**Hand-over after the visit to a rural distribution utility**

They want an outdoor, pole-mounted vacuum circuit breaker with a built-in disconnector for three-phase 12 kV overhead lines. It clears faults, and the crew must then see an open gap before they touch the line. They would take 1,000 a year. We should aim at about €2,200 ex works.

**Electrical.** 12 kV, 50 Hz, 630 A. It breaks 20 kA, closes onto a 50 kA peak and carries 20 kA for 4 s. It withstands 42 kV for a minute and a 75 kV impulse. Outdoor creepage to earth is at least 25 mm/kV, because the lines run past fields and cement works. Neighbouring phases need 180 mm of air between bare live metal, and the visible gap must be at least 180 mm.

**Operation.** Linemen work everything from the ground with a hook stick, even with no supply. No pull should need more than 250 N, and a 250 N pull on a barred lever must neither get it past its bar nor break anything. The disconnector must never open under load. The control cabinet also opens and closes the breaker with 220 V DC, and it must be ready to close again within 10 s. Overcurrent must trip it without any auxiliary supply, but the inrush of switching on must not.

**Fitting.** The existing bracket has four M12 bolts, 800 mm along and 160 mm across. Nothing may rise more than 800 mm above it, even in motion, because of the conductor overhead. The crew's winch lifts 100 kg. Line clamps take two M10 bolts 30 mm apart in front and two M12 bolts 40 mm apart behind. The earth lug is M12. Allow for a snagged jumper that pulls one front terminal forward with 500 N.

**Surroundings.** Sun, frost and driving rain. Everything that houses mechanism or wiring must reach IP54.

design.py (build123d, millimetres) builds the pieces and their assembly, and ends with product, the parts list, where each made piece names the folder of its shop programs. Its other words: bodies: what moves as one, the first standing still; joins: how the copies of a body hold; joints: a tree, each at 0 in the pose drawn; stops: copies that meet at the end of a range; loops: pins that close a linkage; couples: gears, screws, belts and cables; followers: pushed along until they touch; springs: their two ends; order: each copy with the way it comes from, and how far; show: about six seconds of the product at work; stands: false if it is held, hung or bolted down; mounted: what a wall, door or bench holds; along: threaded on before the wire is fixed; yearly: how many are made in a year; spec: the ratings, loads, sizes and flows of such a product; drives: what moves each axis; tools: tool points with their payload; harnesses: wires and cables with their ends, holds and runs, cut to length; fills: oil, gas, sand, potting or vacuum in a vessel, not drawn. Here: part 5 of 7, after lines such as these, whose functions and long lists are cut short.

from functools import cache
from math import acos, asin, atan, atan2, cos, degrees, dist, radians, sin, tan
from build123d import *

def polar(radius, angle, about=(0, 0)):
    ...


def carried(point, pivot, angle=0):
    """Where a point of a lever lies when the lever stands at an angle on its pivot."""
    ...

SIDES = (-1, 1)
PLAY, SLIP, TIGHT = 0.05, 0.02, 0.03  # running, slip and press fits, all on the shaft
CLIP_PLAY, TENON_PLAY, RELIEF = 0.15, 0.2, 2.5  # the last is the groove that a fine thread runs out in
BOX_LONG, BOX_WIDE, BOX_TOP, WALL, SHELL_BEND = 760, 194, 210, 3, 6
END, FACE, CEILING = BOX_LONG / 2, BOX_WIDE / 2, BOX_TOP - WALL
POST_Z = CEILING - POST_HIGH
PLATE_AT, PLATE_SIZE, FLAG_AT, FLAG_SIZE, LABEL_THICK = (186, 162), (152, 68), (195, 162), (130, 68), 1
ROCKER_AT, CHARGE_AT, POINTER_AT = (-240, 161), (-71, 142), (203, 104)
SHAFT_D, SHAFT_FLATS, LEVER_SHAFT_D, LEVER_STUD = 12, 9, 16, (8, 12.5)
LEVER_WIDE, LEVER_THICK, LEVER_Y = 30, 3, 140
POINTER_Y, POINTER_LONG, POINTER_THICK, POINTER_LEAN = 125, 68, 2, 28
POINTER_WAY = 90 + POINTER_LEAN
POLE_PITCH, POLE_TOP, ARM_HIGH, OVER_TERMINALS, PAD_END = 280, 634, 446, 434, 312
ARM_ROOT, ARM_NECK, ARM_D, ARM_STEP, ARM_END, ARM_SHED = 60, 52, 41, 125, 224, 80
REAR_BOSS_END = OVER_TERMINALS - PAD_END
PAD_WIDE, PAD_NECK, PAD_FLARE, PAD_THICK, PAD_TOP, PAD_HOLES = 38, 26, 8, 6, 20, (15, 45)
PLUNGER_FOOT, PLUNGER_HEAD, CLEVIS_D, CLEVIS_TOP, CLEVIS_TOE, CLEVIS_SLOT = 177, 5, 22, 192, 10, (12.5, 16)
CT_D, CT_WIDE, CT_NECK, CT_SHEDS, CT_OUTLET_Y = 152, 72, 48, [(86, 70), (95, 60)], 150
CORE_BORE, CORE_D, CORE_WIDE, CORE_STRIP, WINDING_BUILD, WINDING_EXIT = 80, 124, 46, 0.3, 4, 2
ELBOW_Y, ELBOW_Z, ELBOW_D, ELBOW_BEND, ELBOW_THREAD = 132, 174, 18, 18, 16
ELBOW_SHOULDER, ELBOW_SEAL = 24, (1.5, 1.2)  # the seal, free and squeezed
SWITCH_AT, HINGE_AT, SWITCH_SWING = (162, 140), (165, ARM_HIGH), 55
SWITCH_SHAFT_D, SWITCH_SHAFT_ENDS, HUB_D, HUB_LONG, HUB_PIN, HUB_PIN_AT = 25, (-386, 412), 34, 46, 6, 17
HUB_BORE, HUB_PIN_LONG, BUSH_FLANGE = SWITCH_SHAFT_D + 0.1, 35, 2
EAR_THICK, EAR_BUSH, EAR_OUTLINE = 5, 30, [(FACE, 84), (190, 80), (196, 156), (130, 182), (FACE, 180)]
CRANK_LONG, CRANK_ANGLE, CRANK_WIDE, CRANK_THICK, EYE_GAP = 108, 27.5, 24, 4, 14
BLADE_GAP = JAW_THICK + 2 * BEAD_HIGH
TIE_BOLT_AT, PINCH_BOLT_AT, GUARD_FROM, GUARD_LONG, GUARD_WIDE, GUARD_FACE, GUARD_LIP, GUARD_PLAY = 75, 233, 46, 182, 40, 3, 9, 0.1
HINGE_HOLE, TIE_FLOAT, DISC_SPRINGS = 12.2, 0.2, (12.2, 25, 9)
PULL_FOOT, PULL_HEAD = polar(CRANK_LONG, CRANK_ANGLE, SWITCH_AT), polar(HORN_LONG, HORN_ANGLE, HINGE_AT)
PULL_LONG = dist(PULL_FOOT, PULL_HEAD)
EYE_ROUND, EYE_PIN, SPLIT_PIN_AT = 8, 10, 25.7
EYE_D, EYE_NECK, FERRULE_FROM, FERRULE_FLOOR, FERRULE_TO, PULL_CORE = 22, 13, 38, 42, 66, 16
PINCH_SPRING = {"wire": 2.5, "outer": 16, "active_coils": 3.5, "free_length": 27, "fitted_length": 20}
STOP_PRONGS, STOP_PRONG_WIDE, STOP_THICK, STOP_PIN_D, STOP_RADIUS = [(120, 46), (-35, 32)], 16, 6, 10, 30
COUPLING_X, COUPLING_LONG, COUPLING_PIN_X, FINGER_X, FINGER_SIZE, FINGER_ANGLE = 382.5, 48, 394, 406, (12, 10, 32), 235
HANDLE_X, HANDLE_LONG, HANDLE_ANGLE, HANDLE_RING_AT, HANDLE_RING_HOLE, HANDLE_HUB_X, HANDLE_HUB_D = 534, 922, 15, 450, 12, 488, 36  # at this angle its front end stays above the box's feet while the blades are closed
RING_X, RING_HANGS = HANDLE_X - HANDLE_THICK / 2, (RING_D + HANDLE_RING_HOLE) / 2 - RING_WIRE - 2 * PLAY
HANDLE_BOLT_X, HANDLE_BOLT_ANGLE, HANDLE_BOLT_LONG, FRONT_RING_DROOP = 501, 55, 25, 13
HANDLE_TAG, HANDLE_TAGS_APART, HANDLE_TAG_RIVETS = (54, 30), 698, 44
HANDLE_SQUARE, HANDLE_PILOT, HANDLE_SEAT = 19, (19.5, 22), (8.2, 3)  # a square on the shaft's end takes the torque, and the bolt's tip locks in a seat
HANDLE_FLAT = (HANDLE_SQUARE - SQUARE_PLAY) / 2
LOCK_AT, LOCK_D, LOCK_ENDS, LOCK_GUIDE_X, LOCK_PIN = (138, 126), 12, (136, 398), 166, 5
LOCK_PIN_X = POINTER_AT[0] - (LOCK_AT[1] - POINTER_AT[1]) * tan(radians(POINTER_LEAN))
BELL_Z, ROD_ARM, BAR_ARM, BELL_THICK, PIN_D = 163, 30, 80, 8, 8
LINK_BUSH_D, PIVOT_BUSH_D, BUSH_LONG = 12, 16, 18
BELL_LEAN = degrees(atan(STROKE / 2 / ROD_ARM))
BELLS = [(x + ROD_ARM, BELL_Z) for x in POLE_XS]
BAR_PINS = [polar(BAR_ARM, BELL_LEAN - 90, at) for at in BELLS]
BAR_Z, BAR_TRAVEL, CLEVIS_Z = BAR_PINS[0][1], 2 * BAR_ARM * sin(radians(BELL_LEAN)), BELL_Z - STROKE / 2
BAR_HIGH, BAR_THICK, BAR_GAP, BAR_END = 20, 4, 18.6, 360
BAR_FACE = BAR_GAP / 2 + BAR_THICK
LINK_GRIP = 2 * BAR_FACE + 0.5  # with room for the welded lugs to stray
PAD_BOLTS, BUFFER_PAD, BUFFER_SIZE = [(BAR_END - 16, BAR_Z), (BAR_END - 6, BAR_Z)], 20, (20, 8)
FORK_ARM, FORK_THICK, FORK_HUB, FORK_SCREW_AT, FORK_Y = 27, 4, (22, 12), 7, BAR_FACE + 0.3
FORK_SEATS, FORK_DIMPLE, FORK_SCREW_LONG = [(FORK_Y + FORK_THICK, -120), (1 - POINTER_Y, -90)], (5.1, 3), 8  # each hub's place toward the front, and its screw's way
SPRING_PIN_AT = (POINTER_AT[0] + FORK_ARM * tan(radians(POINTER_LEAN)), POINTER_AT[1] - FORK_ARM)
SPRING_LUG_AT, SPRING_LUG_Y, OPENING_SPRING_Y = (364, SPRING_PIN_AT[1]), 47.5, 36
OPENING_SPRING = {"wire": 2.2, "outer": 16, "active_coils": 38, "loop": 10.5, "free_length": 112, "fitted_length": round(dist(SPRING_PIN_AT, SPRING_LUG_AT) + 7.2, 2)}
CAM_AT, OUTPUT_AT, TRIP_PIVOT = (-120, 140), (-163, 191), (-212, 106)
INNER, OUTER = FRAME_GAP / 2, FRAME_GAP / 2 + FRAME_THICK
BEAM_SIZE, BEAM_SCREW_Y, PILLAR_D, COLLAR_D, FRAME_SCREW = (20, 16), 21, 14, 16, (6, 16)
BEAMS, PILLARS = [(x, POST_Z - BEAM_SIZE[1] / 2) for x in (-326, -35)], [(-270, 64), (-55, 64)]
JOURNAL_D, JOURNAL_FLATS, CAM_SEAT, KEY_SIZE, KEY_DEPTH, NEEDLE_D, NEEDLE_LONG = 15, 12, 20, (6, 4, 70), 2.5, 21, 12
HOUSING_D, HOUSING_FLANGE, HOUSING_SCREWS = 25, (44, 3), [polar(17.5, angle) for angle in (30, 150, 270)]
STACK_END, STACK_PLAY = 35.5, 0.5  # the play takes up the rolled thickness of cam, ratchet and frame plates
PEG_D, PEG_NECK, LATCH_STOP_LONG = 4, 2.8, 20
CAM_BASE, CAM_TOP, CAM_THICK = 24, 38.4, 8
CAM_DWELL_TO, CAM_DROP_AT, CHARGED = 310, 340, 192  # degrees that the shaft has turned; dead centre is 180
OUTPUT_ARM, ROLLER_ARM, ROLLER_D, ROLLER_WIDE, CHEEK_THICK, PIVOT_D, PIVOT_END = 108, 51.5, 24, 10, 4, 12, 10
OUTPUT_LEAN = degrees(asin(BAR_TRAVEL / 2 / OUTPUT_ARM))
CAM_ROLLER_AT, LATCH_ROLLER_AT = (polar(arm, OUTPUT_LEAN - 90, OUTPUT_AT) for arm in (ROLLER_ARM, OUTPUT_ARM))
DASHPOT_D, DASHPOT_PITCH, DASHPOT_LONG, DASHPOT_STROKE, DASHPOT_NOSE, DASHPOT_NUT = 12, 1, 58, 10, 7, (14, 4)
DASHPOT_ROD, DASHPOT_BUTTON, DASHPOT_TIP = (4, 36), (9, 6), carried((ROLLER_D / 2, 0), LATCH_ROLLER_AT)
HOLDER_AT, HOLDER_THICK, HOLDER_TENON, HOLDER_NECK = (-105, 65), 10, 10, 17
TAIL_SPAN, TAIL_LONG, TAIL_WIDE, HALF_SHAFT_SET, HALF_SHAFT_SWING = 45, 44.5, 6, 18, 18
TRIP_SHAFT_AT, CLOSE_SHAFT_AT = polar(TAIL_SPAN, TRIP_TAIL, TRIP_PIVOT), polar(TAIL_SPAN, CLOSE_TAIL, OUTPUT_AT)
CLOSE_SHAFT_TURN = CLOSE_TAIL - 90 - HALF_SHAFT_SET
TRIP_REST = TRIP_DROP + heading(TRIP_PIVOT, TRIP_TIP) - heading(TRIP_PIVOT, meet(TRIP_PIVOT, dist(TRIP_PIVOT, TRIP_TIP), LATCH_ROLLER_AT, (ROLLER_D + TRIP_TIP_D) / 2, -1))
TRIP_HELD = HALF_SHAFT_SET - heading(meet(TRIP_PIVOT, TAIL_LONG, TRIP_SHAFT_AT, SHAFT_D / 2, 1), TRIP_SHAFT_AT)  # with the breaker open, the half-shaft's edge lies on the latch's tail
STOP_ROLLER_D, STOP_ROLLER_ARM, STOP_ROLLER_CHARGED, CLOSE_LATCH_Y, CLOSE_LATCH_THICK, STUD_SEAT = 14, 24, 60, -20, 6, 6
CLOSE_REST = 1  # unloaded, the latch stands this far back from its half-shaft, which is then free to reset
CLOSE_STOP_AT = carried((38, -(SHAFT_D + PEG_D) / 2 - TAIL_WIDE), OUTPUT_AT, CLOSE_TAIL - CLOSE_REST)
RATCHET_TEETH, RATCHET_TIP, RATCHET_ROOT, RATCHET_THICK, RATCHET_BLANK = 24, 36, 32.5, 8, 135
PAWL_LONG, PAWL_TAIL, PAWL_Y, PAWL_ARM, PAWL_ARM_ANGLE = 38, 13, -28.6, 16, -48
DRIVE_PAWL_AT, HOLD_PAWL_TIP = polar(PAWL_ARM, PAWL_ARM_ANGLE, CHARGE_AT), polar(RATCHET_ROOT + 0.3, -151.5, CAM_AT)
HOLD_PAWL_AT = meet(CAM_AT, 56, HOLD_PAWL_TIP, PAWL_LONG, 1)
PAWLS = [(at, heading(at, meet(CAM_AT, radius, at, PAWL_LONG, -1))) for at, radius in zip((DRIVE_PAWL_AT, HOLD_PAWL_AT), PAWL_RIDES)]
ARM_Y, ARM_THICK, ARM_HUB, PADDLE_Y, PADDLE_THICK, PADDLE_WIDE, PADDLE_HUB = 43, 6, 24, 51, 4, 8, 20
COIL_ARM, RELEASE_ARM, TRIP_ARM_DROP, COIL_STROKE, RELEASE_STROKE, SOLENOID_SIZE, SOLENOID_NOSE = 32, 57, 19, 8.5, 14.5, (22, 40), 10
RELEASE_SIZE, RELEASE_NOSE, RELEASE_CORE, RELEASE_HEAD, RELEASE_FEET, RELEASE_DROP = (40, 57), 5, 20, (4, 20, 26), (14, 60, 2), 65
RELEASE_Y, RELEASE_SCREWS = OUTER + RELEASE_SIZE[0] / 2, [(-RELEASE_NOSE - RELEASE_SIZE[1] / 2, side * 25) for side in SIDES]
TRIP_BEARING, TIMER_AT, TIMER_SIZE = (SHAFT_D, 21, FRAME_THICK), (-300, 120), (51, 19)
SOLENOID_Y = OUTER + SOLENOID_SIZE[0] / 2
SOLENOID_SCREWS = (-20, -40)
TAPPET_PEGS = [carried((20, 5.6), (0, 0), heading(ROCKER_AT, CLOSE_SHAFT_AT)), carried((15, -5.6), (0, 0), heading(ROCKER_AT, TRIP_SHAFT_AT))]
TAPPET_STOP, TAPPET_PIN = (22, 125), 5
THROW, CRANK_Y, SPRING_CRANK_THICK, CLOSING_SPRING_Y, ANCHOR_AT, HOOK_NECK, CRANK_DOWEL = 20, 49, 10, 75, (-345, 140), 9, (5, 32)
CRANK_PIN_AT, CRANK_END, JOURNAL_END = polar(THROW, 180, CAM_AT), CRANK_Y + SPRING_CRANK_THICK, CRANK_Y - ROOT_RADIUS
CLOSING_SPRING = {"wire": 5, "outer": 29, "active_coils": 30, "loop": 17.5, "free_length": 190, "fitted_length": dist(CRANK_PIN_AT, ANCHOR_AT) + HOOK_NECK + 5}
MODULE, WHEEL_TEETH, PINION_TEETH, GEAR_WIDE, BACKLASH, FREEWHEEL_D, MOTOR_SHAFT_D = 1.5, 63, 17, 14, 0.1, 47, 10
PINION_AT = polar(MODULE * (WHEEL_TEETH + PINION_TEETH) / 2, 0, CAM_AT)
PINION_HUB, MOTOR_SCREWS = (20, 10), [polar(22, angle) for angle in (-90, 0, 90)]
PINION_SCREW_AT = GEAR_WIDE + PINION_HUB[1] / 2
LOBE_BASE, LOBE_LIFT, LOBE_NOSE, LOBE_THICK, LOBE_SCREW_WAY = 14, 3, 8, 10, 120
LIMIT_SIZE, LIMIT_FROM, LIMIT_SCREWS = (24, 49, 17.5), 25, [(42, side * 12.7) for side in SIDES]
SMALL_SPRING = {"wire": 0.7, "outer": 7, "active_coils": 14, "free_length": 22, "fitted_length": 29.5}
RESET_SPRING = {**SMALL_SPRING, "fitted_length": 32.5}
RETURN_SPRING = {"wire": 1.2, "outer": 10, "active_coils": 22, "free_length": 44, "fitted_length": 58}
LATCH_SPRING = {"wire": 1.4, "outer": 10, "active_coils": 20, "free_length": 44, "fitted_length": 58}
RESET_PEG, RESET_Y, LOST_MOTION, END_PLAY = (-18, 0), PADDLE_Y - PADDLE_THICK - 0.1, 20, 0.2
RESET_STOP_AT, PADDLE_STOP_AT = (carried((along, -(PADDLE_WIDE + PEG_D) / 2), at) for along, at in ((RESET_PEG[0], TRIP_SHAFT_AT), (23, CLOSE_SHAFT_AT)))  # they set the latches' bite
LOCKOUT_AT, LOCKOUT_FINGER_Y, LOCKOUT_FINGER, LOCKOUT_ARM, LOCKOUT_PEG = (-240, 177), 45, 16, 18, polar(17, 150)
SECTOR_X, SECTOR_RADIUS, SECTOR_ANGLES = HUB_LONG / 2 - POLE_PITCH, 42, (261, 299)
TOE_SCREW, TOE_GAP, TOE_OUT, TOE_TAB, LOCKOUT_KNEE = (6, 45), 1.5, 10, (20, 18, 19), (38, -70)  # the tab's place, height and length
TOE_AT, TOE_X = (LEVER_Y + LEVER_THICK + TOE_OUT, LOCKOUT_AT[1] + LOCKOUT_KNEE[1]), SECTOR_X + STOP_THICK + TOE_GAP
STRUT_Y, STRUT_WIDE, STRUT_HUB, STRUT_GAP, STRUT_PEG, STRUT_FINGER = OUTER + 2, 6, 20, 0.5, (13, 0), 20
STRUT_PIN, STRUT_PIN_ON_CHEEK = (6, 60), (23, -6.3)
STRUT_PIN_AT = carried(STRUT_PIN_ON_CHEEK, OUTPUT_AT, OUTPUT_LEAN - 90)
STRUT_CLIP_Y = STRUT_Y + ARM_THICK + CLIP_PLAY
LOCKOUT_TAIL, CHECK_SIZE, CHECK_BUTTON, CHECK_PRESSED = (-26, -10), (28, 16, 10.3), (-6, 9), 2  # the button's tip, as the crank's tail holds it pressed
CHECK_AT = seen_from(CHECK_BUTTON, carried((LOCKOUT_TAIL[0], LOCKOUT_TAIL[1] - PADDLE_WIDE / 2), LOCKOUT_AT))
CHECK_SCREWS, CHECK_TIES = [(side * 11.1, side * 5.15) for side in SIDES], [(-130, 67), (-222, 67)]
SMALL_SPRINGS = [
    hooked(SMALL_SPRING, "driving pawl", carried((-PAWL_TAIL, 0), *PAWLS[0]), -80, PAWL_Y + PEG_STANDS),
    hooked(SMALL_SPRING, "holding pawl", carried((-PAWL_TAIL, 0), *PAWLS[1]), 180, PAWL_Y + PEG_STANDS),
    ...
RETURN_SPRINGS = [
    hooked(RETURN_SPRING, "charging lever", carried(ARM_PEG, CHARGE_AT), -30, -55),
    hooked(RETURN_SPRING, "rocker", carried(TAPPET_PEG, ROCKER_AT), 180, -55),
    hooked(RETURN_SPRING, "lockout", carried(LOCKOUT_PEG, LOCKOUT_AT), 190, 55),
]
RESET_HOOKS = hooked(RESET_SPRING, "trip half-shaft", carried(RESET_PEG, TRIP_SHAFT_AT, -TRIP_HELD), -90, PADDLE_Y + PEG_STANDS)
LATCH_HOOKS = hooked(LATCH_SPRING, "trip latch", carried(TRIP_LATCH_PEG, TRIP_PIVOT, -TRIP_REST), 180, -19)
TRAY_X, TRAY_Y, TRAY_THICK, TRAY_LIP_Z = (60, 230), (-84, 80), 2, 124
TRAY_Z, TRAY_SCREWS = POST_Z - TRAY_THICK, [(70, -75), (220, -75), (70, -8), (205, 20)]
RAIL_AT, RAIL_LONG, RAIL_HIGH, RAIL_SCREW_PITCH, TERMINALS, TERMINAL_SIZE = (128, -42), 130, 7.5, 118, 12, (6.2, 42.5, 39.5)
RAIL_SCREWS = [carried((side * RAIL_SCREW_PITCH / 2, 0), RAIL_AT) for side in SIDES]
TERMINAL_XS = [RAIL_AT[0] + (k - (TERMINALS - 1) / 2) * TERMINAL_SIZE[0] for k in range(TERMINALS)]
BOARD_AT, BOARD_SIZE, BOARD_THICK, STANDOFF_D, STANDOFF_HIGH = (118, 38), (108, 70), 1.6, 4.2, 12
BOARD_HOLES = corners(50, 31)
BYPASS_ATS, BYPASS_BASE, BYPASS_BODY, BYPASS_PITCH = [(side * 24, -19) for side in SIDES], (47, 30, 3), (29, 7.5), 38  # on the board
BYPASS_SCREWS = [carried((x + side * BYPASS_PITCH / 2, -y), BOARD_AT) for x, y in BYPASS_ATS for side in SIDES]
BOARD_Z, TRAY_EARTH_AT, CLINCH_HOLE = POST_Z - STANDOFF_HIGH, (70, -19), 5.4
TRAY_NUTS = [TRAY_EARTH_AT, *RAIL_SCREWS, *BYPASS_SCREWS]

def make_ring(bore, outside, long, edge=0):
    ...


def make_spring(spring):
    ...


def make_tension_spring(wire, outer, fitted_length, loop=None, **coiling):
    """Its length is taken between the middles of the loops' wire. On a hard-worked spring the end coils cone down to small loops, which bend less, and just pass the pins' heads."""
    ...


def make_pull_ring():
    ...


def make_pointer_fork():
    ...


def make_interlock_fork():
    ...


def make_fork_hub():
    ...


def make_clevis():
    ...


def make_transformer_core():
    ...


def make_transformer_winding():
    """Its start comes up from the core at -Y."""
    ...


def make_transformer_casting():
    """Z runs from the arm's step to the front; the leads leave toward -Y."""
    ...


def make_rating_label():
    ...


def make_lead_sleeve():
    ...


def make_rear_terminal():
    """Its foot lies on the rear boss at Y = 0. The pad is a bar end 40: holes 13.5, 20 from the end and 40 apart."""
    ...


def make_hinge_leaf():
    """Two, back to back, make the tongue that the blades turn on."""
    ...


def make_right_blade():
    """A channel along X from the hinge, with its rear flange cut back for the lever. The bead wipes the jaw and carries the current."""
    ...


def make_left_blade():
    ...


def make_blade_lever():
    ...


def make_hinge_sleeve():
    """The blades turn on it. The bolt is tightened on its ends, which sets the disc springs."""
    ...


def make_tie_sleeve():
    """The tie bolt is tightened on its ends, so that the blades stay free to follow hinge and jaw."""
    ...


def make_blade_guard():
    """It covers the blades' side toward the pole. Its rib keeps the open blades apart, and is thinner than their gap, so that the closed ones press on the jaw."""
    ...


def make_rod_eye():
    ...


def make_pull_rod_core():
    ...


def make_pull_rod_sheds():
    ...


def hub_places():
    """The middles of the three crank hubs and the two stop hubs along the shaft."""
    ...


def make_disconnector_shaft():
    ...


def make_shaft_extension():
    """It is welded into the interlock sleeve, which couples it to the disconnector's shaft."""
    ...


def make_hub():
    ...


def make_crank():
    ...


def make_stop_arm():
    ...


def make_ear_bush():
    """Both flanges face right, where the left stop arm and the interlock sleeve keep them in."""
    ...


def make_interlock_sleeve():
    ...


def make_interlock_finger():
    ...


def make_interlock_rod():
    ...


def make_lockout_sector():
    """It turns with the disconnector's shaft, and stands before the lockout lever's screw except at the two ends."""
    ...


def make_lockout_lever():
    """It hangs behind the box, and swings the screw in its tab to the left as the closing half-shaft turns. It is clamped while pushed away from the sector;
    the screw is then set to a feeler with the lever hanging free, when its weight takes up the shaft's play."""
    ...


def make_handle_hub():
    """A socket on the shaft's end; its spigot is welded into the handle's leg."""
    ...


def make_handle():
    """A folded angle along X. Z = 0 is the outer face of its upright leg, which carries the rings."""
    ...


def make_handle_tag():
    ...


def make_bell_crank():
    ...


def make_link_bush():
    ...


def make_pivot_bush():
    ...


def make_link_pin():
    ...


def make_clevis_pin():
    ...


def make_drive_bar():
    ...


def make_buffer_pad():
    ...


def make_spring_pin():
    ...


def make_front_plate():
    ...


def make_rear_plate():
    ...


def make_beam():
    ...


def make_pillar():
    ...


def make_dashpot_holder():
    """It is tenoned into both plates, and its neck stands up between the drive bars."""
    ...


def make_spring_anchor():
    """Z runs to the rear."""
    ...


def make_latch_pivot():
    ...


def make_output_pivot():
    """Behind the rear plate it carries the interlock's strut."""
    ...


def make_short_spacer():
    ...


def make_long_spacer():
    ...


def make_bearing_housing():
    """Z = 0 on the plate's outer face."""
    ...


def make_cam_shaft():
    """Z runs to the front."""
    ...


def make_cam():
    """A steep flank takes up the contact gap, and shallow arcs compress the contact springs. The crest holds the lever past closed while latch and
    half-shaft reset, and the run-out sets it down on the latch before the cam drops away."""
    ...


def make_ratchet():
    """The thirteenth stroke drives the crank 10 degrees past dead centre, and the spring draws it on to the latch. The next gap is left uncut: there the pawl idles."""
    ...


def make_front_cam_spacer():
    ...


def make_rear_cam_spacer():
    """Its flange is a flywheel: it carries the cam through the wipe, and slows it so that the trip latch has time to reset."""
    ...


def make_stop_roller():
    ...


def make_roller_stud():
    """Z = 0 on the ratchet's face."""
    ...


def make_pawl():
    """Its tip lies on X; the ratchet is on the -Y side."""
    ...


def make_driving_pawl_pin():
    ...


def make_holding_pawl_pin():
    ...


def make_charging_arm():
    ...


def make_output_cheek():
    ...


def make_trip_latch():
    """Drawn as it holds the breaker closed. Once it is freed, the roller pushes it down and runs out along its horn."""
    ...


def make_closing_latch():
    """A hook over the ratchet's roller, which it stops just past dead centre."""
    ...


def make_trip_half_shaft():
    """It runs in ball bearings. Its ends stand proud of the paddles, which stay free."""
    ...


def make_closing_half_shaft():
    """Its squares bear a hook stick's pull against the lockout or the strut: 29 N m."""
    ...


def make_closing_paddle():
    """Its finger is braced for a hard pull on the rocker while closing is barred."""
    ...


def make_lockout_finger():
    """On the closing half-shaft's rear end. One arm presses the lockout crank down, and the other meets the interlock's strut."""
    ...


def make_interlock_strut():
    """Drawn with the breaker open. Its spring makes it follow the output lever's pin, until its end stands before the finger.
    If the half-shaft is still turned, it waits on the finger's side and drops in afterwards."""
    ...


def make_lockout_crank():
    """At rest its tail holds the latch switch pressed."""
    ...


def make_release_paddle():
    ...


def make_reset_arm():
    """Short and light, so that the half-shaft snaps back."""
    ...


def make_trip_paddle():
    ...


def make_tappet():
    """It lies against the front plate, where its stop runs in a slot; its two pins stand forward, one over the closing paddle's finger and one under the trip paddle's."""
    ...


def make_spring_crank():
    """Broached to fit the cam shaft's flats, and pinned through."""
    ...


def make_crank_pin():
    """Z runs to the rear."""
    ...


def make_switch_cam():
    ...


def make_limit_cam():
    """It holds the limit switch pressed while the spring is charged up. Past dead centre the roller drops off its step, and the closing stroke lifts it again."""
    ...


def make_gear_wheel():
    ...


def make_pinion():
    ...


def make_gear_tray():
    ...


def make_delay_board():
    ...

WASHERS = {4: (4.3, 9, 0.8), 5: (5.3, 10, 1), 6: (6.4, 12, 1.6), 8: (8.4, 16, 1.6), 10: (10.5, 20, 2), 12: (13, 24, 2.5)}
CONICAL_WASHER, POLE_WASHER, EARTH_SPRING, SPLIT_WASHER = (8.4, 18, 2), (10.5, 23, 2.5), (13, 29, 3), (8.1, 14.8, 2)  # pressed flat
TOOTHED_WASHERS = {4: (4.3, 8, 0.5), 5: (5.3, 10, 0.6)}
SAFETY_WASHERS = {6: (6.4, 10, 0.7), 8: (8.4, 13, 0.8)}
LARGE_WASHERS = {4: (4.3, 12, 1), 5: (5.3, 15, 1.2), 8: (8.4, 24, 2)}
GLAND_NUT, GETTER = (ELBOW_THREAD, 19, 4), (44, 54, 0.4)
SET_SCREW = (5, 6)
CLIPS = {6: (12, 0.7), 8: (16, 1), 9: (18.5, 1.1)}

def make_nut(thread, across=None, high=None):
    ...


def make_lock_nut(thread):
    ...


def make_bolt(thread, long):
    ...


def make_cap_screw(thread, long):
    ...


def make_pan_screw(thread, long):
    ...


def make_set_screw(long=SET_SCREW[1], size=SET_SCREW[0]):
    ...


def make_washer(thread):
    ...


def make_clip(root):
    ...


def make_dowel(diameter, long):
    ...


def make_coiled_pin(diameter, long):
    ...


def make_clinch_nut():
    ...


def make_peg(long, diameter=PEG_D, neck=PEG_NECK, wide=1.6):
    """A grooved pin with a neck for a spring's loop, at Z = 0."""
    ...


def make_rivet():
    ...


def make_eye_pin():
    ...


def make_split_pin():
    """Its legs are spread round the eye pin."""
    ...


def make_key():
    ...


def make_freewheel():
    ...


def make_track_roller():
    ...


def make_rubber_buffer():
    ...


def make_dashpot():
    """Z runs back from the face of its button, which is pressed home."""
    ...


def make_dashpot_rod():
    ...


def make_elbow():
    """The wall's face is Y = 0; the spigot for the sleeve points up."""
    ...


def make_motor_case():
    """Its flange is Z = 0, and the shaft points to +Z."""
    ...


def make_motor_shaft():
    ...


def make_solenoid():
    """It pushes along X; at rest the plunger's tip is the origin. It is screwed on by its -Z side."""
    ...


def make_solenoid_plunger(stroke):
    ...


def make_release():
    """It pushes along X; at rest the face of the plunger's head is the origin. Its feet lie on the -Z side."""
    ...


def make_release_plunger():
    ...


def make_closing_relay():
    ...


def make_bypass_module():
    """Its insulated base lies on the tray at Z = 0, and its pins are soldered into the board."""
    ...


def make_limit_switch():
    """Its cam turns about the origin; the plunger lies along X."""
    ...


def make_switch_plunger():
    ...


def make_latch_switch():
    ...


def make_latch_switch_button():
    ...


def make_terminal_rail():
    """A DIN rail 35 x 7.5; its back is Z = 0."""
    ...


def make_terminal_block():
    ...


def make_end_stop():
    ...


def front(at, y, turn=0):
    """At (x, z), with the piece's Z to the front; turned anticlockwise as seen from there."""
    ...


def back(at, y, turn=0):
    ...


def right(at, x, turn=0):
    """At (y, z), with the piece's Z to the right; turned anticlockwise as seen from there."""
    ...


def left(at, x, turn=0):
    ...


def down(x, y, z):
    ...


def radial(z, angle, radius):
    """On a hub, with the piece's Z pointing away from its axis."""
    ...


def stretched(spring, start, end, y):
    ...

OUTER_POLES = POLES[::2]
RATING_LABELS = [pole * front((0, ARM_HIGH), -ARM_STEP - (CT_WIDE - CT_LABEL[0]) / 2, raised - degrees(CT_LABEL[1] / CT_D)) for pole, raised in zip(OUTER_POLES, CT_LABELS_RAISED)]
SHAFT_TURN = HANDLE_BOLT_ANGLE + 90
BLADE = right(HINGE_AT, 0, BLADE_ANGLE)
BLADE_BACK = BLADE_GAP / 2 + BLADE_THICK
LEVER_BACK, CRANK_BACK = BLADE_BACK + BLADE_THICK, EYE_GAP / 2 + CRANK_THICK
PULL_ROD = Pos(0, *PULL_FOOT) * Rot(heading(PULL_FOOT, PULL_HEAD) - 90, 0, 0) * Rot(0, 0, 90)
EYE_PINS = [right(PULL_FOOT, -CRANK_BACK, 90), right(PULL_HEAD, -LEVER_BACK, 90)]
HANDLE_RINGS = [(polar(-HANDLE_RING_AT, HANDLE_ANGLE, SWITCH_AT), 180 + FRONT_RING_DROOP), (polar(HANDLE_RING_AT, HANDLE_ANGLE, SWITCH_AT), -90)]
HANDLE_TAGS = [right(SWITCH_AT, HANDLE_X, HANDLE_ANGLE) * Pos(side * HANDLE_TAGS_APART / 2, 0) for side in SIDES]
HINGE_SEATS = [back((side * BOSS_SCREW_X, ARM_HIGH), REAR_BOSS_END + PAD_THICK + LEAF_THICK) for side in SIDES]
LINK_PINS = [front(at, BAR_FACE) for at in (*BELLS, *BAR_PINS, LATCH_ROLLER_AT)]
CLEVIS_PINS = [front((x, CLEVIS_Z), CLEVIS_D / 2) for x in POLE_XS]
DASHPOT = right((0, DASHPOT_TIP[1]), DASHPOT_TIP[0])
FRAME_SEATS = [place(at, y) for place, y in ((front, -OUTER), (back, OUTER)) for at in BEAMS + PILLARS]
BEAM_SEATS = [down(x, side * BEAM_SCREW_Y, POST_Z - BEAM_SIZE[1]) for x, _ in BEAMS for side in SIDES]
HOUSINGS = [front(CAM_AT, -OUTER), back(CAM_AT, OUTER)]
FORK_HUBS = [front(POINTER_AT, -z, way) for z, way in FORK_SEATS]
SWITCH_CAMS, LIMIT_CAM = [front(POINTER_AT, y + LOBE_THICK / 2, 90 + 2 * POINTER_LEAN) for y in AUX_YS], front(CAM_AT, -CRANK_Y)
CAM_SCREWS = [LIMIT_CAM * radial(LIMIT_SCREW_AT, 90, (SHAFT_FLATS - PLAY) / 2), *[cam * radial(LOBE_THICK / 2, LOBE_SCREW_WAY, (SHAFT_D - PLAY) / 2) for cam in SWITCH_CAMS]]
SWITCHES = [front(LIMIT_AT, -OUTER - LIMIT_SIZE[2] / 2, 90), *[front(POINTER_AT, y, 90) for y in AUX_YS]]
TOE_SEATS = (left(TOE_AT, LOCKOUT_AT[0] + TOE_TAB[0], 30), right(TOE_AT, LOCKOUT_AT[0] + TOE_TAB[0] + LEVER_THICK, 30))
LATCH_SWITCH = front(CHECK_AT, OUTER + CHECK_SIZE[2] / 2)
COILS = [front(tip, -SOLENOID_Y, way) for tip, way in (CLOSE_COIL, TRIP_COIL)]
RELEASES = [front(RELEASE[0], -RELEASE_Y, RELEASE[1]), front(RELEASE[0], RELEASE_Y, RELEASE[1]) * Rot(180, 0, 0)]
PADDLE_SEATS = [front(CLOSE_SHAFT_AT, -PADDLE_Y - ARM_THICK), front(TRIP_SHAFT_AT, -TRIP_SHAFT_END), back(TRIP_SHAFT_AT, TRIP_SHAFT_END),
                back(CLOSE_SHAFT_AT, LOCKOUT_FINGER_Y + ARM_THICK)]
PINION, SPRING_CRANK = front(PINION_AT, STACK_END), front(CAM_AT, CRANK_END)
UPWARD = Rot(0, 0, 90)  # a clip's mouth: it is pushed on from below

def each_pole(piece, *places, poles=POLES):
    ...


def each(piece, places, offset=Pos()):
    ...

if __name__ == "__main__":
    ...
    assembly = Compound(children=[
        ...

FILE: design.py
        *each_pole(make_clevis(), Pos(0, 0, CLEVIS_Z)),  # Clevis
        # Current transformers
        *each_pole(make_transformer_casting(), front((0, ARM_HIGH), -ARM_STEP), poles=OUTER_POLES),  # Transformer casting
        *each_pole(make_transformer_core(), front((0, ARM_HIGH), -ARM_STEP - (CT_WIDE - CORE_WIDE) / 2), poles=OUTER_POLES),  # Transformer core
        *each_pole(make_transformer_winding(), front((0, ARM_HIGH), -ARM_STEP - (CT_WIDE - CORE_WIDE) / 2), poles=OUTER_POLES),  # Transformer winding
        *each(make_rating_label(), RATING_LABELS),  # Rating label
        *each_pole(make_lead_sleeve(), poles=OUTER_POLES),  # Lead sleeve
        *each_pole(make_elbow(), Pos(0, -FACE, ELBOW_Z), poles=OUTER_POLES),  # Elbow
        *each_pole(make_ring(ELBOW_THREAD, ELBOW_SHOULDER - 1, ELBOW_SEAL[0]), front((0, ELBOW_Z), -FACE), poles=OUTER_POLES),  # Elbow seal
        *each_pole(make_nut(*GLAND_NUT), back((0, ELBOW_Z), WALL - FACE), poles=OUTER_POLES),  # Elbow nut
        # Disconnector
        *each_pole(make_rear_terminal(), Pos(0, REAR_BOSS_END, ARM_HIGH)),  # Rear terminal
        *each_pole(make_hinge_leaf(), *[Pos(0, REAR_BOSS_END + PAD_THICK, ARM_HIGH) * Rot(0, turn, 0) for turn in (180, 0)]),  # Hinge leaf
        *each_pole(make_ring(*CONICAL_WASHER), *HINGE_SEATS),  # Leaf washer
        *each_pole(make_bolt(8, 25), *[seat * Pos(0, 0, CONICAL_WASHER[2]) for seat in HINGE_SEATS]),  # Leaf bolt
        *each_pole(make_left_blade(), BLADE * Pos(0, 0, -BLADE_GAP / 2)),  # Left blade
        *each_pole(make_right_blade(), BLADE * Pos(0, 0, BLADE_GAP / 2)),  # Right blade
        *each_pole(make_blade_lever(), BLADE * Pos(0, 0, -LEVER_BACK), BLADE * Pos(0, 0, BLADE_BACK)),  # Blade lever
        *each_pole(make_blade_guard(), BLADE),  # Blade guard
        *each_pole(make_ring(*DISC_SPRINGS), BLADE * Pos(0, 0, LEVER_BACK)),  # Disc springs
        *each_pole(make_hinge_sleeve(), BLADE * Pos(0, 0, -LEVER_BACK)),  # Hinge sleeve
        *each_pole(make_tie_sleeve(), BLADE * Pos(TIE_BOLT_AT, 0, -LEVER_BACK)),  # Tie sleeve
        *each_pole(make_bolt(10, 45), BLADE * Pos(0, 0, LEVER_BACK + DISC_SPRINGS[2])),  # Hinge bolt
        *each_pole(make_lock_nut(10), BLADE * down(0, 0, -LEVER_BACK)),  # Hinge nut
        *each_pole(make_bolt(8, 40), BLADE * down(TIE_BOLT_AT, 0, -LEVER_BACK)),  # Tie bolt
        *each_pole(make_spring(PINCH_SPRING), BLADE * down(PINCH_BOLT_AT, 0, -BLADE_BACK)),  # Pinch spring
        *each_pole(make_ring(*LARGE_WASHERS[8]), BLADE * down(PINCH_BOLT_AT, 0, -BLADE_BACK - PINCH_SPRING["fitted_length"])),  # Pinch washer
        *each_pole(make_bolt(8, 50), BLADE * down(PINCH_BOLT_AT, 0, -BLADE_BACK - PINCH_SPRING["fitted_length"] - LARGE_WASHERS[8][2])),  # Pinch bolt
        *each_pole(make_washer(8), BLADE * Pos(TIE_BOLT_AT, 0, LEVER_BACK + TIE_FLOAT), BLADE * Pos(PINCH_BOLT_AT, 0, BLADE_BACK)),  # Blade washer
        *each_pole(make_lock_nut(8), BLADE * Pos(TIE_BOLT_AT, 0, LEVER_BACK + TIE_FLOAT + WASHERS[8][2]), BLADE * Pos(PINCH_BOLT_AT, 0, BLADE_BACK + WASHERS[8][2])),  # Blade nut
        *each_pole(make_rod_eye(), PULL_ROD, PULL_ROD * down(0, 0, PULL_LONG)),  # Rod eye
        *each_pole(make_pull_rod_core(), PULL_ROD * Pos(0, 0, FERRULE_FLOOR)),  # Pull rod core
        *each_pole(make_pull_rod_sheds(), PULL_ROD),  # Pull rod sheds
        *each_pole(make_eye_pin(), *EYE_PINS),  # Eye pin
        *each_pole(make_washer(10), right(PULL_FOOT, CRANK_BACK), right(PULL_HEAD, LEVER_BACK)),  # Eye washer
        *each_pole(make_split_pin(), *[pin * radial(SPLIT_PIN_AT, 0, 0) for pin in EYE_PINS]),  # Split pin
        *each(make_ear_bush(), (right(SWITCH_AT, EAR_THICK - END), right(SWITCH_AT, END))),  # Ear bush
        right(SWITCH_AT, 0, SHAFT_TURN) * make_disconnector_shaft(),  # Disconnector shaft-1
        *each(make_hub(), [right(SWITCH_AT, x, SHAFT_TURN) for x in hub_places()]),  # Hub
        *[right(SWITCH_AT, x, SHAFT_TURN) * radial(0, 0, -HUB_PIN_LONG / 2) * make_coiled_pin(HUB_PIN, HUB_PIN_LONG) for x in (*[x + HUB_PIN_AT for x in hub_places()], COUPLING_PIN_X)],  # Hub pin
        *each_pole(make_crank(), right(SWITCH_AT, -CRANK_BACK, CRANK_ANGLE), right(SWITCH_AT, EYE_GAP / 2, CRANK_ANGLE)),  # Crank
        *each(make_stop_arm(), [right(SWITCH_AT, x + side * (HUB_LONG + STOP_THICK) / 2 - STOP_THICK / 2) for x, side in zip(hub_places()[3:], SIDES)]),  # Stop arm
        right(SWITCH_AT, 0, SHAFT_TURN) * make_interlock_sleeve(),  # Interlock sleeve-1
        right(SWITCH_AT, 0, SHAFT_TURN) * make_shaft_extension(),  # Shaft extension-1
        right(SWITCH_AT, 0) * radial(FINGER_X, FINGER_ANGLE, HUB_D / 2) * make_interlock_finger(),  # Interlock finger-1
        right(SWITCH_AT, 0, SHAFT_TURN) * make_handle_hub(),  # Handle hub-1
        right(SWITCH_AT, HANDLE_X, HANDLE_ANGLE) * make_handle(),  # Handle-1
        right(SWITCH_AT, 0) * radial(HANDLE_BOLT_X, HANDLE_BOLT_ANGLE, HANDLE_FLAT - HANDLE_SEAT[1] + HANDLE_BOLT_LONG) * make_bolt(8, HANDLE_BOLT_LONG),  # Handle bolt-1
        *each(make_pull_ring(), [right(at, RING_X, way) for at, way in HANDLE_RINGS], Pos(RING_HANGS, 0, 0) * Rot(90, 0, 0)),  # Handle ring
        HANDLE_TAGS[0] * make_handle_tag(),  # Closing tag-1
        HANDLE_TAGS[1] * make_handle_tag(),  # Opening tag-1
        *[tag * Pos(side * HANDLE_TAG_RIVETS / 2, 0, LABEL_THICK) * make_rivet() for tag in HANDLE_TAGS for side in SIDES],  # Handle rivet
        right(LOCK_AT, 0) * make_interlock_rod(),  # Interlock rod-1
        front((LOCK_PIN_X, LOCK_AT[1]), LOCK_AT[0] + LOCK_D / 2) * make_coiled_pin(LOCK_PIN, 20),  # Interlock pin-1
        front(POINTER_AT, POINTER_Y - 1 + FORK_THICK, POINTER_WAY) * make_interlock_fork(),  # Interlock fork-1
        right(SWITCH_AT, SECTOR_X) * make_lockout_sector(),  # Lockout sector-1
        front(LOCKOUT_AT, LEVER_Y + LEVER_THICK) * make_lockout_lever(),  # Lockout lever-1
        right(TOE_AT, TOE_X + TOE_SCREW[1]) * make_set_screw(TOE_SCREW[1], TOE_SCREW[0]),  # Lockout screw-1
        *each(make_washer(TOE_SCREW[0]), TOE_SEATS),  # Lockout washer
        *each(make_nut(TOE_SCREW[0]), TOE_SEATS, Pos(0, 0, WASHERS[TOE_SCREW[0]][2])),  # Lockout nut
        front(LOCKOUT_AT, ARM_Y + ARM_THICK) * make_lockout_crank(),  # Lockout crank-1
        front(CLOSE_SHAFT_AT, LOCKOUT_FINGER_Y + ARM_THICK) * make_lockout_finger(),  # Lockout finger-1
        # Linkage
        *each(make_bell_crank(), [front(at, BELL_THICK / 2, BELL_LEAN) for at in BELLS]),  # Bell crank
        *[front(at, BUSH_LONG / 2) * make_link_bush() for pair in zip(BELLS, BAR_PINS) for at in pair],  # Link bush
        *each(make_link_pin(), LINK_PINS),  # Link pin
        *each(make_clip(6), LINK_PINS, Pos(0, 0, LINK_GRIP + CLIP_PLAY) * UPWARD),  # Link clip
        *each(make_clevis_pin(), CLEVIS_PINS),  # Clevis pin
        *each(make_clip(6), CLEVIS_PINS, Pos(0, 0, CLEVIS_D + CLIP_PLAY) * UPWARD),  # Clevis clip
        *each(make_drive_bar(), (front((0, 0), -BAR_GAP / 2), front((0, 0), BAR_FACE))),  # Drive bar
        front((BAR_END, BAR_Z), 0) * make_buffer_pad(),  # Buffer pad-1
        *[front(at, -BAR_FACE) * make_cap_screw(5, 35) for at in PAD_BOLTS],  # Pad screw
        *[back(at, BAR_FACE, 30) * make_lock_nut(5) for at in PAD_BOLTS],  # Pad nut
        left((0, BAR_Z), BAR_END + BUFFER_SIZE[1]) * make_rubber_buffer(),  # Rubber buffer-1
        front(SPRING_PIN_AT, 0) * make_spring_pin(),  # Spring pin-1
        *each(make_peg(18, PIN_D, 5, 3), (back(SPRING_LUG_AT, -OPENING_SPRING_Y), front(SPRING_LUG_AT, OPENING_SPRING_Y))),  # Lug peg
        *[stretched(OPENING_SPRING, SPRING_PIN_AT, SPRING_LUG_AT, side * OPENING_SPRING_Y) * make_tension_spring(**OPENING_SPRING) for side in SIDES],  # Opening spring
        front(POINTER_AT, -FORK_Y, POINTER_WAY + 180) * make_pointer_fork(),  # Pointer fork-1
        *each(make_fork_hub(), FORK_HUBS),  # Fork hub
        *each(make_set_screw(FORK_SCREW_LONG), FORK_HUBS, radial(FORK_SCREW_AT, 0, (SHAFT_D - PLAY) / 2 - FORK_DIMPLE[1] + FORK_SCREW_LONG)),  # Fork screw
        # Mechanism: frame
        front((0, 0), -INNER) * make_front_plate(),  # Front plate-1
        front((0, 0), OUTER) * make_rear_plate(),  # Rear plate-1
        *each(make_beam(), [front(at, 0) for at in BEAMS]),  # Beam
        *each(make_pillar(), [front(at, 0) for at in PILLARS]),  # Pillar
        *each(make_ring(*SAFETY_WASHERS[6]), FRAME_SEATS),  # Frame washer
        *each(make_cap_screw(*FRAME_SCREW), FRAME_SEATS, Pos(0, 0, SAFETY_WASHERS[6][2])),  # Frame screw
        *each(make_ring(*SAFETY_WASHERS[8]), BEAM_SEATS),  # Beam washer
        *each(make_cap_screw(8, 25), BEAM_SEATS, Pos(0, 0, SAFETY_WASHERS[8][2])),  # Beam screw
        *each(make_bearing_housing(), HOUSINGS),  # Bearing housing
        *each(make_ring(JOURNAL_D, NEEDLE_D, NEEDLE_LONG), HOUSINGS, Pos(0, 0, STACK_END + 0.4 - OUTER)),  # Needle bearing
        *[housing * Pos(*at, HOUSING_FLANGE[1]) * make_pan_screw(4, 8) for housing in HOUSINGS for at in HOUSING_SCREWS],  # Housing screw

        back(OUTPUT_AT, 0) * make_output_pivot(),  # Output pivot-1
        back(TRIP_PIVOT, 0) * make_latch_pivot(),  # Latch pivot-1
        *[back(OUTPUT_AT, y + 0.1) * make_short_spacer() for y in (-INNER, CLOSE_LATCH_Y)],  # Short spacer
        back(TRIP_PIVOT, 0.1 - INNER) * make_long_spacer(),  # Long spacer-1
        back(ANCHOR_AT, 0) * make_spring_anchor(),  # Spring anchor-1
        right((0, HOLDER_AT[1]), HOLDER_AT[0] - HOLDER_THICK / 2) * make_dashpot_holder(),  # Dashpot holder-1
        DASHPOT * make_dashpot(),  # Dashpot-1
        DASHPOT * make_dashpot_rod(),  # Dashpot rod-1
        right((0, DASHPOT_TIP[1]), HOLDER_AT[0] + HOLDER_THICK / 2, 30) * make_nut(DASHPOT_D, *DASHPOT_NUT),  # Dashpot nut-1
        # Mechanism: cam shaft and its two drives
        front(CAM_AT, 0) * make_cam_shaft(),  # Cam shaft-1
        front(CAM_AT, 0) * make_key(),  # Key-1
        front(CAM_AT, CAM_THICK / 2) * make_cam(),  # Cam-1
        front(CAM_AT, -CAM_THICK / 2) * make_front_cam_spacer(),  # Front cam spacer-1
        front(CAM_AT, STACK_END - GEAR_WIDE) * make_rear_cam_spacer(),  # Rear cam spacer-1
        front(CAM_AT, RATCHET_THICK - STACK_END) * make_ratchet(),  # Ratchet-1
        back(polar(STOP_ROLLER_ARM, STOP_ROLLER_CHARGED + CHARGED, CAM_AT), RATCHET_THICK - STACK_END) * make_roller_stud(),  # Roller stud-1
        back(polar(STOP_ROLLER_ARM, STOP_ROLLER_CHARGED + CHARGED, CAM_AT), RATCHET_THICK - STACK_END + 0.15) * make_stop_roller(),  # Stop roller-1
        front(CAM_AT, STACK_END) * make_freewheel(),  # Freewheel-1
        front(CAM_AT, STACK_END) * make_gear_wheel(),  # Gear wheel-1
        SPRING_CRANK * make_spring_crank(),  # Spring crank-1
        SPRING_CRANK * radial(SPRING_CRANK_THICK / 2, 90, -CRANK_DOWEL[1] / 2) * make_coiled_pin(*CRANK_DOWEL),  # Crank dowel-1
        back(CRANK_PIN_AT, 0) * make_crank_pin(),  # Crank pin-1
        stretched(CLOSING_SPRING, CRANK_PIN_AT, ANCHOR_AT, CLOSING_SPRING_Y) * make_tension_spring(**CLOSING_SPRING),  # Closing spring-1
        front(PINION_AT, OUTER) * make_motor_case(),  # Motor case-1
        front(PINION_AT, OUTER) * make_motor_shaft(),  # Motor shaft-1
        *[front(carried(at, PINION_AT), INNER) * make_cap_screw(5, 12) for at in MOTOR_SCREWS],  # Motor screw
        PINION * make_pinion(),  # Pinion-1
        PINION * radial(PINION_SCREW_AT, -90, 10) * make_set_screw(),  # Pinion screw-1
        front(CHARGE_AT, -ARM_Y) * make_charging_arm(),  # Charging arm-1
        *each(make_pawl(), [front(at, PAWL_Y, way) for at, way in PAWLS]),  # Pawl
        back(DRIVE_PAWL_AT, -ARM_Y - ARM_THICK) * make_driving_pawl_pin(),  # Driving pawl pin-1
        back(HOLD_PAWL_AT, -OUTER) * make_holding_pawl_pin(),  # Holding pawl pin-1
        *[back(at, PAWL_Y + CLIP_PLAY, way + 90) * make_clip(6) for at, way in PAWLS],  # Pawl clip
        # Mechanism: output lever, latches and releases
        *each(make_output_cheek(), [front(OUTPUT_AT, y, OUTPUT_LEAN - 90) for y in (-ROLLER_WIDE / 2, ROLLER_WIDE / 2 + CHEEK_THICK)]),  # Output cheek
        *[front(at, BUSH_LONG / 2) * make_pivot_bush() for at in (OUTPUT_AT, TRIP_PIVOT)],  # Pivot bush
        *each(make_track_roller(), (front(CAM_ROLLER_AT, 0), front(LATCH_ROLLER_AT, 0))),  # Track roller
        front(CAM_ROLLER_AT, BUSH_LONG / 2) * make_dowel(PIN_D, BUSH_LONG),  # Roller pin-1
        back(STRUT_PIN_AT, -BUSH_LONG / 2) * make_dowel(*STRUT_PIN),  # Strut pin-1
        back(OUTPUT_AT, OUTER) * make_washer(PIVOT_END),  # Strut washer-1
        front(OUTPUT_AT, STRUT_Y + ARM_THICK) * make_interlock_strut(),  # Interlock strut-1
        front(OUTPUT_AT, STRUT_CLIP_Y + CLIPS[8][1], -90) * make_clip(8),  # Strut clip-1
        front(TRIP_PIVOT, CAM_THICK / 2, -TRIP_REST) * make_trip_latch(),  # Trip latch-1
        front(OUTPUT_AT, CLOSE_LATCH_Y, -CLOSE_REST) * make_closing_latch(),  # Closing latch-1
        *each(make_dowel(PEG_D, LATCH_STOP_LONG), (back(CLOSE_STOP_AT, -OUTER), back(PADDLE_STOP_AT, -INNER - LATCH_STOP_LONG), back(RESET_STOP_AT, PADDLE_Y - LATCH_STOP_LONG))),  # Latch stop
        front(CLOSE_SHAFT_AT, 0, CLOSE_SHAFT_TURN) * make_closing_half_shaft(),  # Closing half-shaft-1
        front(TRIP_SHAFT_AT, 0, HALF_SHAFT_SET - TRIP_HELD) * make_trip_half_shaft(),  # Trip half-shaft-1
        *[front(TRIP_SHAFT_AT, y) * make_ring(*TRIP_BEARING, 0.3) for y in (-INNER, OUTER)],  # Trip bearing
        *[front(at, y, -90) * make_clip(8) for at in (CLOSE_SHAFT_AT, TRIP_SHAFT_AT) for y in (-OUTER - CLIP_PLAY, OUTER + CLIP_PLAY + CLIPS[8][1])],  # Half-shaft clip
        front(CLOSE_SHAFT_AT, -PADDLE_Y) * make_closing_paddle(),  # Closing paddle-1
        front(TRIP_SHAFT_AT, -PADDLE_Y - END_PLAY / 2) * make_trip_paddle(),  # Trip paddle-1
        front(TRIP_SHAFT_AT, PADDLE_Y + PADDLE_THICK) * make_release_paddle(),  # Release paddle-1
        front(TRIP_SHAFT_AT, RESET_Y + PADDLE_THICK, -TRIP_HELD) * make_reset_arm(),  # Reset arm-1
        *each(make_ring(*LARGE_WASHERS[4]), PADDLE_SEATS),  # Paddle washer
        *each(make_pan_screw(4, 8), PADDLE_SEATS, Pos(0, 0, LARGE_WASHERS[4][2])),  # Paddle screw
        front(ROCKER_AT, -ARM_Y) * make_tappet(),  # Tappet-1
        *[front(carried(at, ROCKER_AT), -ARM_Y) * make_dowel(TAPPET_PIN, 14) for at in TAPPET_PEGS],  # Tappet pin
        front(polar(*TAPPET_STOP, ROCKER_AT), -INNER) * make_dowel(PIN_D, ARM_Y + ARM_THICK - INNER),  # Tappet stop-1
        *each(make_solenoid(), COILS),  # Coil
        *each(make_solenoid_plunger(COIL_STROKE), COILS),  # Coil plunger
        *each(make_release(), RELEASES),  # Release
        *each(make_release_plunger(), RELEASES),  # Release plunger
        *[place * down(x, 0, INNER - SOLENOID_Y) * make_cap_screw(4, 8) for place in COILS for x in SOLENOID_SCREWS],  # Solenoid screw
        *[place * Pos(*at, RELEASE_FEET[2] - RELEASE_SIZE[0] / 2) * make_pan_screw(4, 8) for place in RELEASES for at in RELEASE_SCREWS],  # Release screw
        front(TIMER_AT, -OUTER) * make_closing_relay(),  # Closing relay-1
        front(TIMER_AT, -OUTER - TIMER_SIZE[1]) * make_pan_screw(4, 25),  # Relay screw-1
        *[stretched(SMALL_SPRING, *ends) * make_tension_spring(**SMALL_SPRING) for _, *ends in SMALL_SPRINGS],  # Small spring
        *[stretched(RETURN_SPRING, *ends) * make_tension_spring(**RETURN_SPRING) for _, *ends in RETURN_SPRINGS],  # Return spring
        stretched(LATCH_SPRING, *LATCH_HOOKS[1:]) * make_tension_spring(**LATCH_SPRING),  # Latch spring-1
        stretched(RESET_SPRING, *RESET_HOOKS[1:]) * make_tension_spring(**RESET_SPRING),  # Reset spring-1
        *[place(peg, y) * make_peg(12) for place, (_, peg, _, y) in zip((back, back, front, back, back, front, back, front, front, back, back), (*SMALL_SPRINGS, *RETURN_SPRINGS, RESET_HOOKS))],  # Lever peg
        *[(front if y < -OUTER else back)(anchor, y) * make_peg(12) for _, _, anchor, y in SMALL_SPRINGS[2:6]],  # Short peg
        *[(front if y < -OUTER else back)(anchor, y) * make_peg(20) for _, _, anchor, y in (*SMALL_SPRINGS[:2], *RETURN_SPRINGS, SMALL_SPRINGS[6], RESET_HOOKS)],  # Long peg
        *[place(at, LATCH_HOOKS[3]) * make_peg(25) for place, at in zip((front, back), LATCH_HOOKS[1:3])],  # Latch peg
        # Switches and gear tray
        *each(make_switch_cam(), SWITCH_CAMS),  # Switch cam
        LIMIT_CAM * make_limit_cam(),  # Limit cam-1
        *each(make_set_screw(), CAM_SCREWS, Pos(0, 0, SET_SCREW[1])),  # Cam screw
        *each(make_limit_switch(), SWITCHES),  # Switch
        *each(make_switch_plunger(), [SWITCHES[0] * Pos(LOBE_LIFT, 0, 0), *SWITCHES[1:]]),  # Switch plunger
        *[SWITCHES[0] * Pos(*at, LIMIT_SIZE[2] / 2) * make_pan_screw(4, 25) for at in LIMIT_SCREWS],  # Limit screw
        *[SWITCHES[2] * Pos(*at, LIMIT_SIZE[2] / 2) * make_pan_screw(4, 45) for at in LIMIT_SCREWS],  # Auxiliary screw
        *[back(carried(at, POINTER_AT, 90), TRAY_Y[1]) * make_lock_nut(4) for at in LIMIT_SCREWS],  # Auxiliary nut
        LATCH_SWITCH * make_latch_switch(),  # Latch switch-1
        LATCH_SWITCH * make_latch_switch_button(),  # Latch switch button-1
        *[back(carried(at, CHECK_AT), OUTER + CHECK_SIZE[2]) * make_pan_screw(3, 16) for at in CHECK_SCREWS],  # Latch switch screw
        Pos() * make_gear_tray(),  # Gear tray-1
        *[Pos(*at, POST_Z) * make_clinch_nut() for at in TRAY_NUTS],  # Tray nut
        *[down(*at, TRAY_Z) * make_pan_screw(5, 10) for at in TRAY_SCREWS],  # Tray screw
        down(*TRAY_EARTH_AT, TRAY_Z) * make_ring(*TOOTHED_WASHERS[4]),  # Earth lock washer-1
        down(*TRAY_EARTH_AT, TRAY_Z - TOOTHED_WASHERS[4][2]) * make_pan_screw(4, 6),  # Tray earth screw-1
        down(*RAIL_AT, TRAY_Z) * make_terminal_rail(),  # Terminal rail-1
        *[down(*at, TRAY_Z - 1) * make_pan_screw(4, 6) for at in RAIL_SCREWS],  # Rail screw
        *each(make_terminal_block(), [down(x, RAIL_AT[1], TRAY_Z - RAIL_HIGH) for x in TERMINAL_XS]),  # Terminal block
        *each(make_end_stop(), [down(RAIL_AT[0] + side * (TERMINALS * TERMINAL_SIZE[0] + 9.5) / 2, RAIL_AT[1], TRAY_Z - RAIL_HIGH) for side in SIDES]),  # End stop
        *[down(*carried(at, BOARD_AT), POST_Z) * make_ring(3, STANDOFF_D, STANDOFF_HIGH) for at in BOARD_HOLES],  # Standoff
        *[down(*BOARD_AT, TRAY_Z) * Pos(*at) * make_bypass_module() for at in BYPASS_ATS],  # Bypass module
        *[down(*at, TRAY_Z - BYPASS_BASE[2]) * make_pan_screw(4, 8) for at in BYPASS_SCREWS],  # Module screw
        down(*BOARD_AT, BOARD_Z) * make_delay_board(),  # Delay board-1
        *[down(*carried(at, BOARD_AT), BOARD_Z - BOARD_THICK) * make_pan_screw(3, 6) for at in BOARD_HOLES],  # Board screw
    ])


# ======== Product

RIGHT, LEFT, REAR, FRONT, ABOVE, BELOW = (1, 0, 0), (-1, 0, 0), (0, 1, 0), (0, -1, 0), (0, 0, 1), (0, 0, -1)
PHASES = (1, 2, 3)
STEEL, STAINLESS, FREE_CUTTING, CASE_HARDENING, C45 = "mild steel S235", "stainless steel 304", "free-cutting steel 11SMnPb30", "case-hardening steel 16MnCr5", "steel C45"
S355, TEMPERED = "structural steel S355", "alloy steel 42CrMo4"
COPPER, BRASS, BRONZE, ALUMINIUM, EPOXY, SILICONE = "copper ETP", "brass C360", "bronze CuSn12", "aluminium 5052-H32", "cast epoxy", "silicone HTV"
PAINT, RESIN, GREY_RUBBER, PLATED, ZINC, BLACKENED = "#d3d4de paint", "#c9b7a5 plastic", "#c2bab2 plastic", "silver", "zinc steel", "blackened steel"


def copies(name, last, first=1):
    return [f"{name}-{number}" for number in range(first, last + 1)]
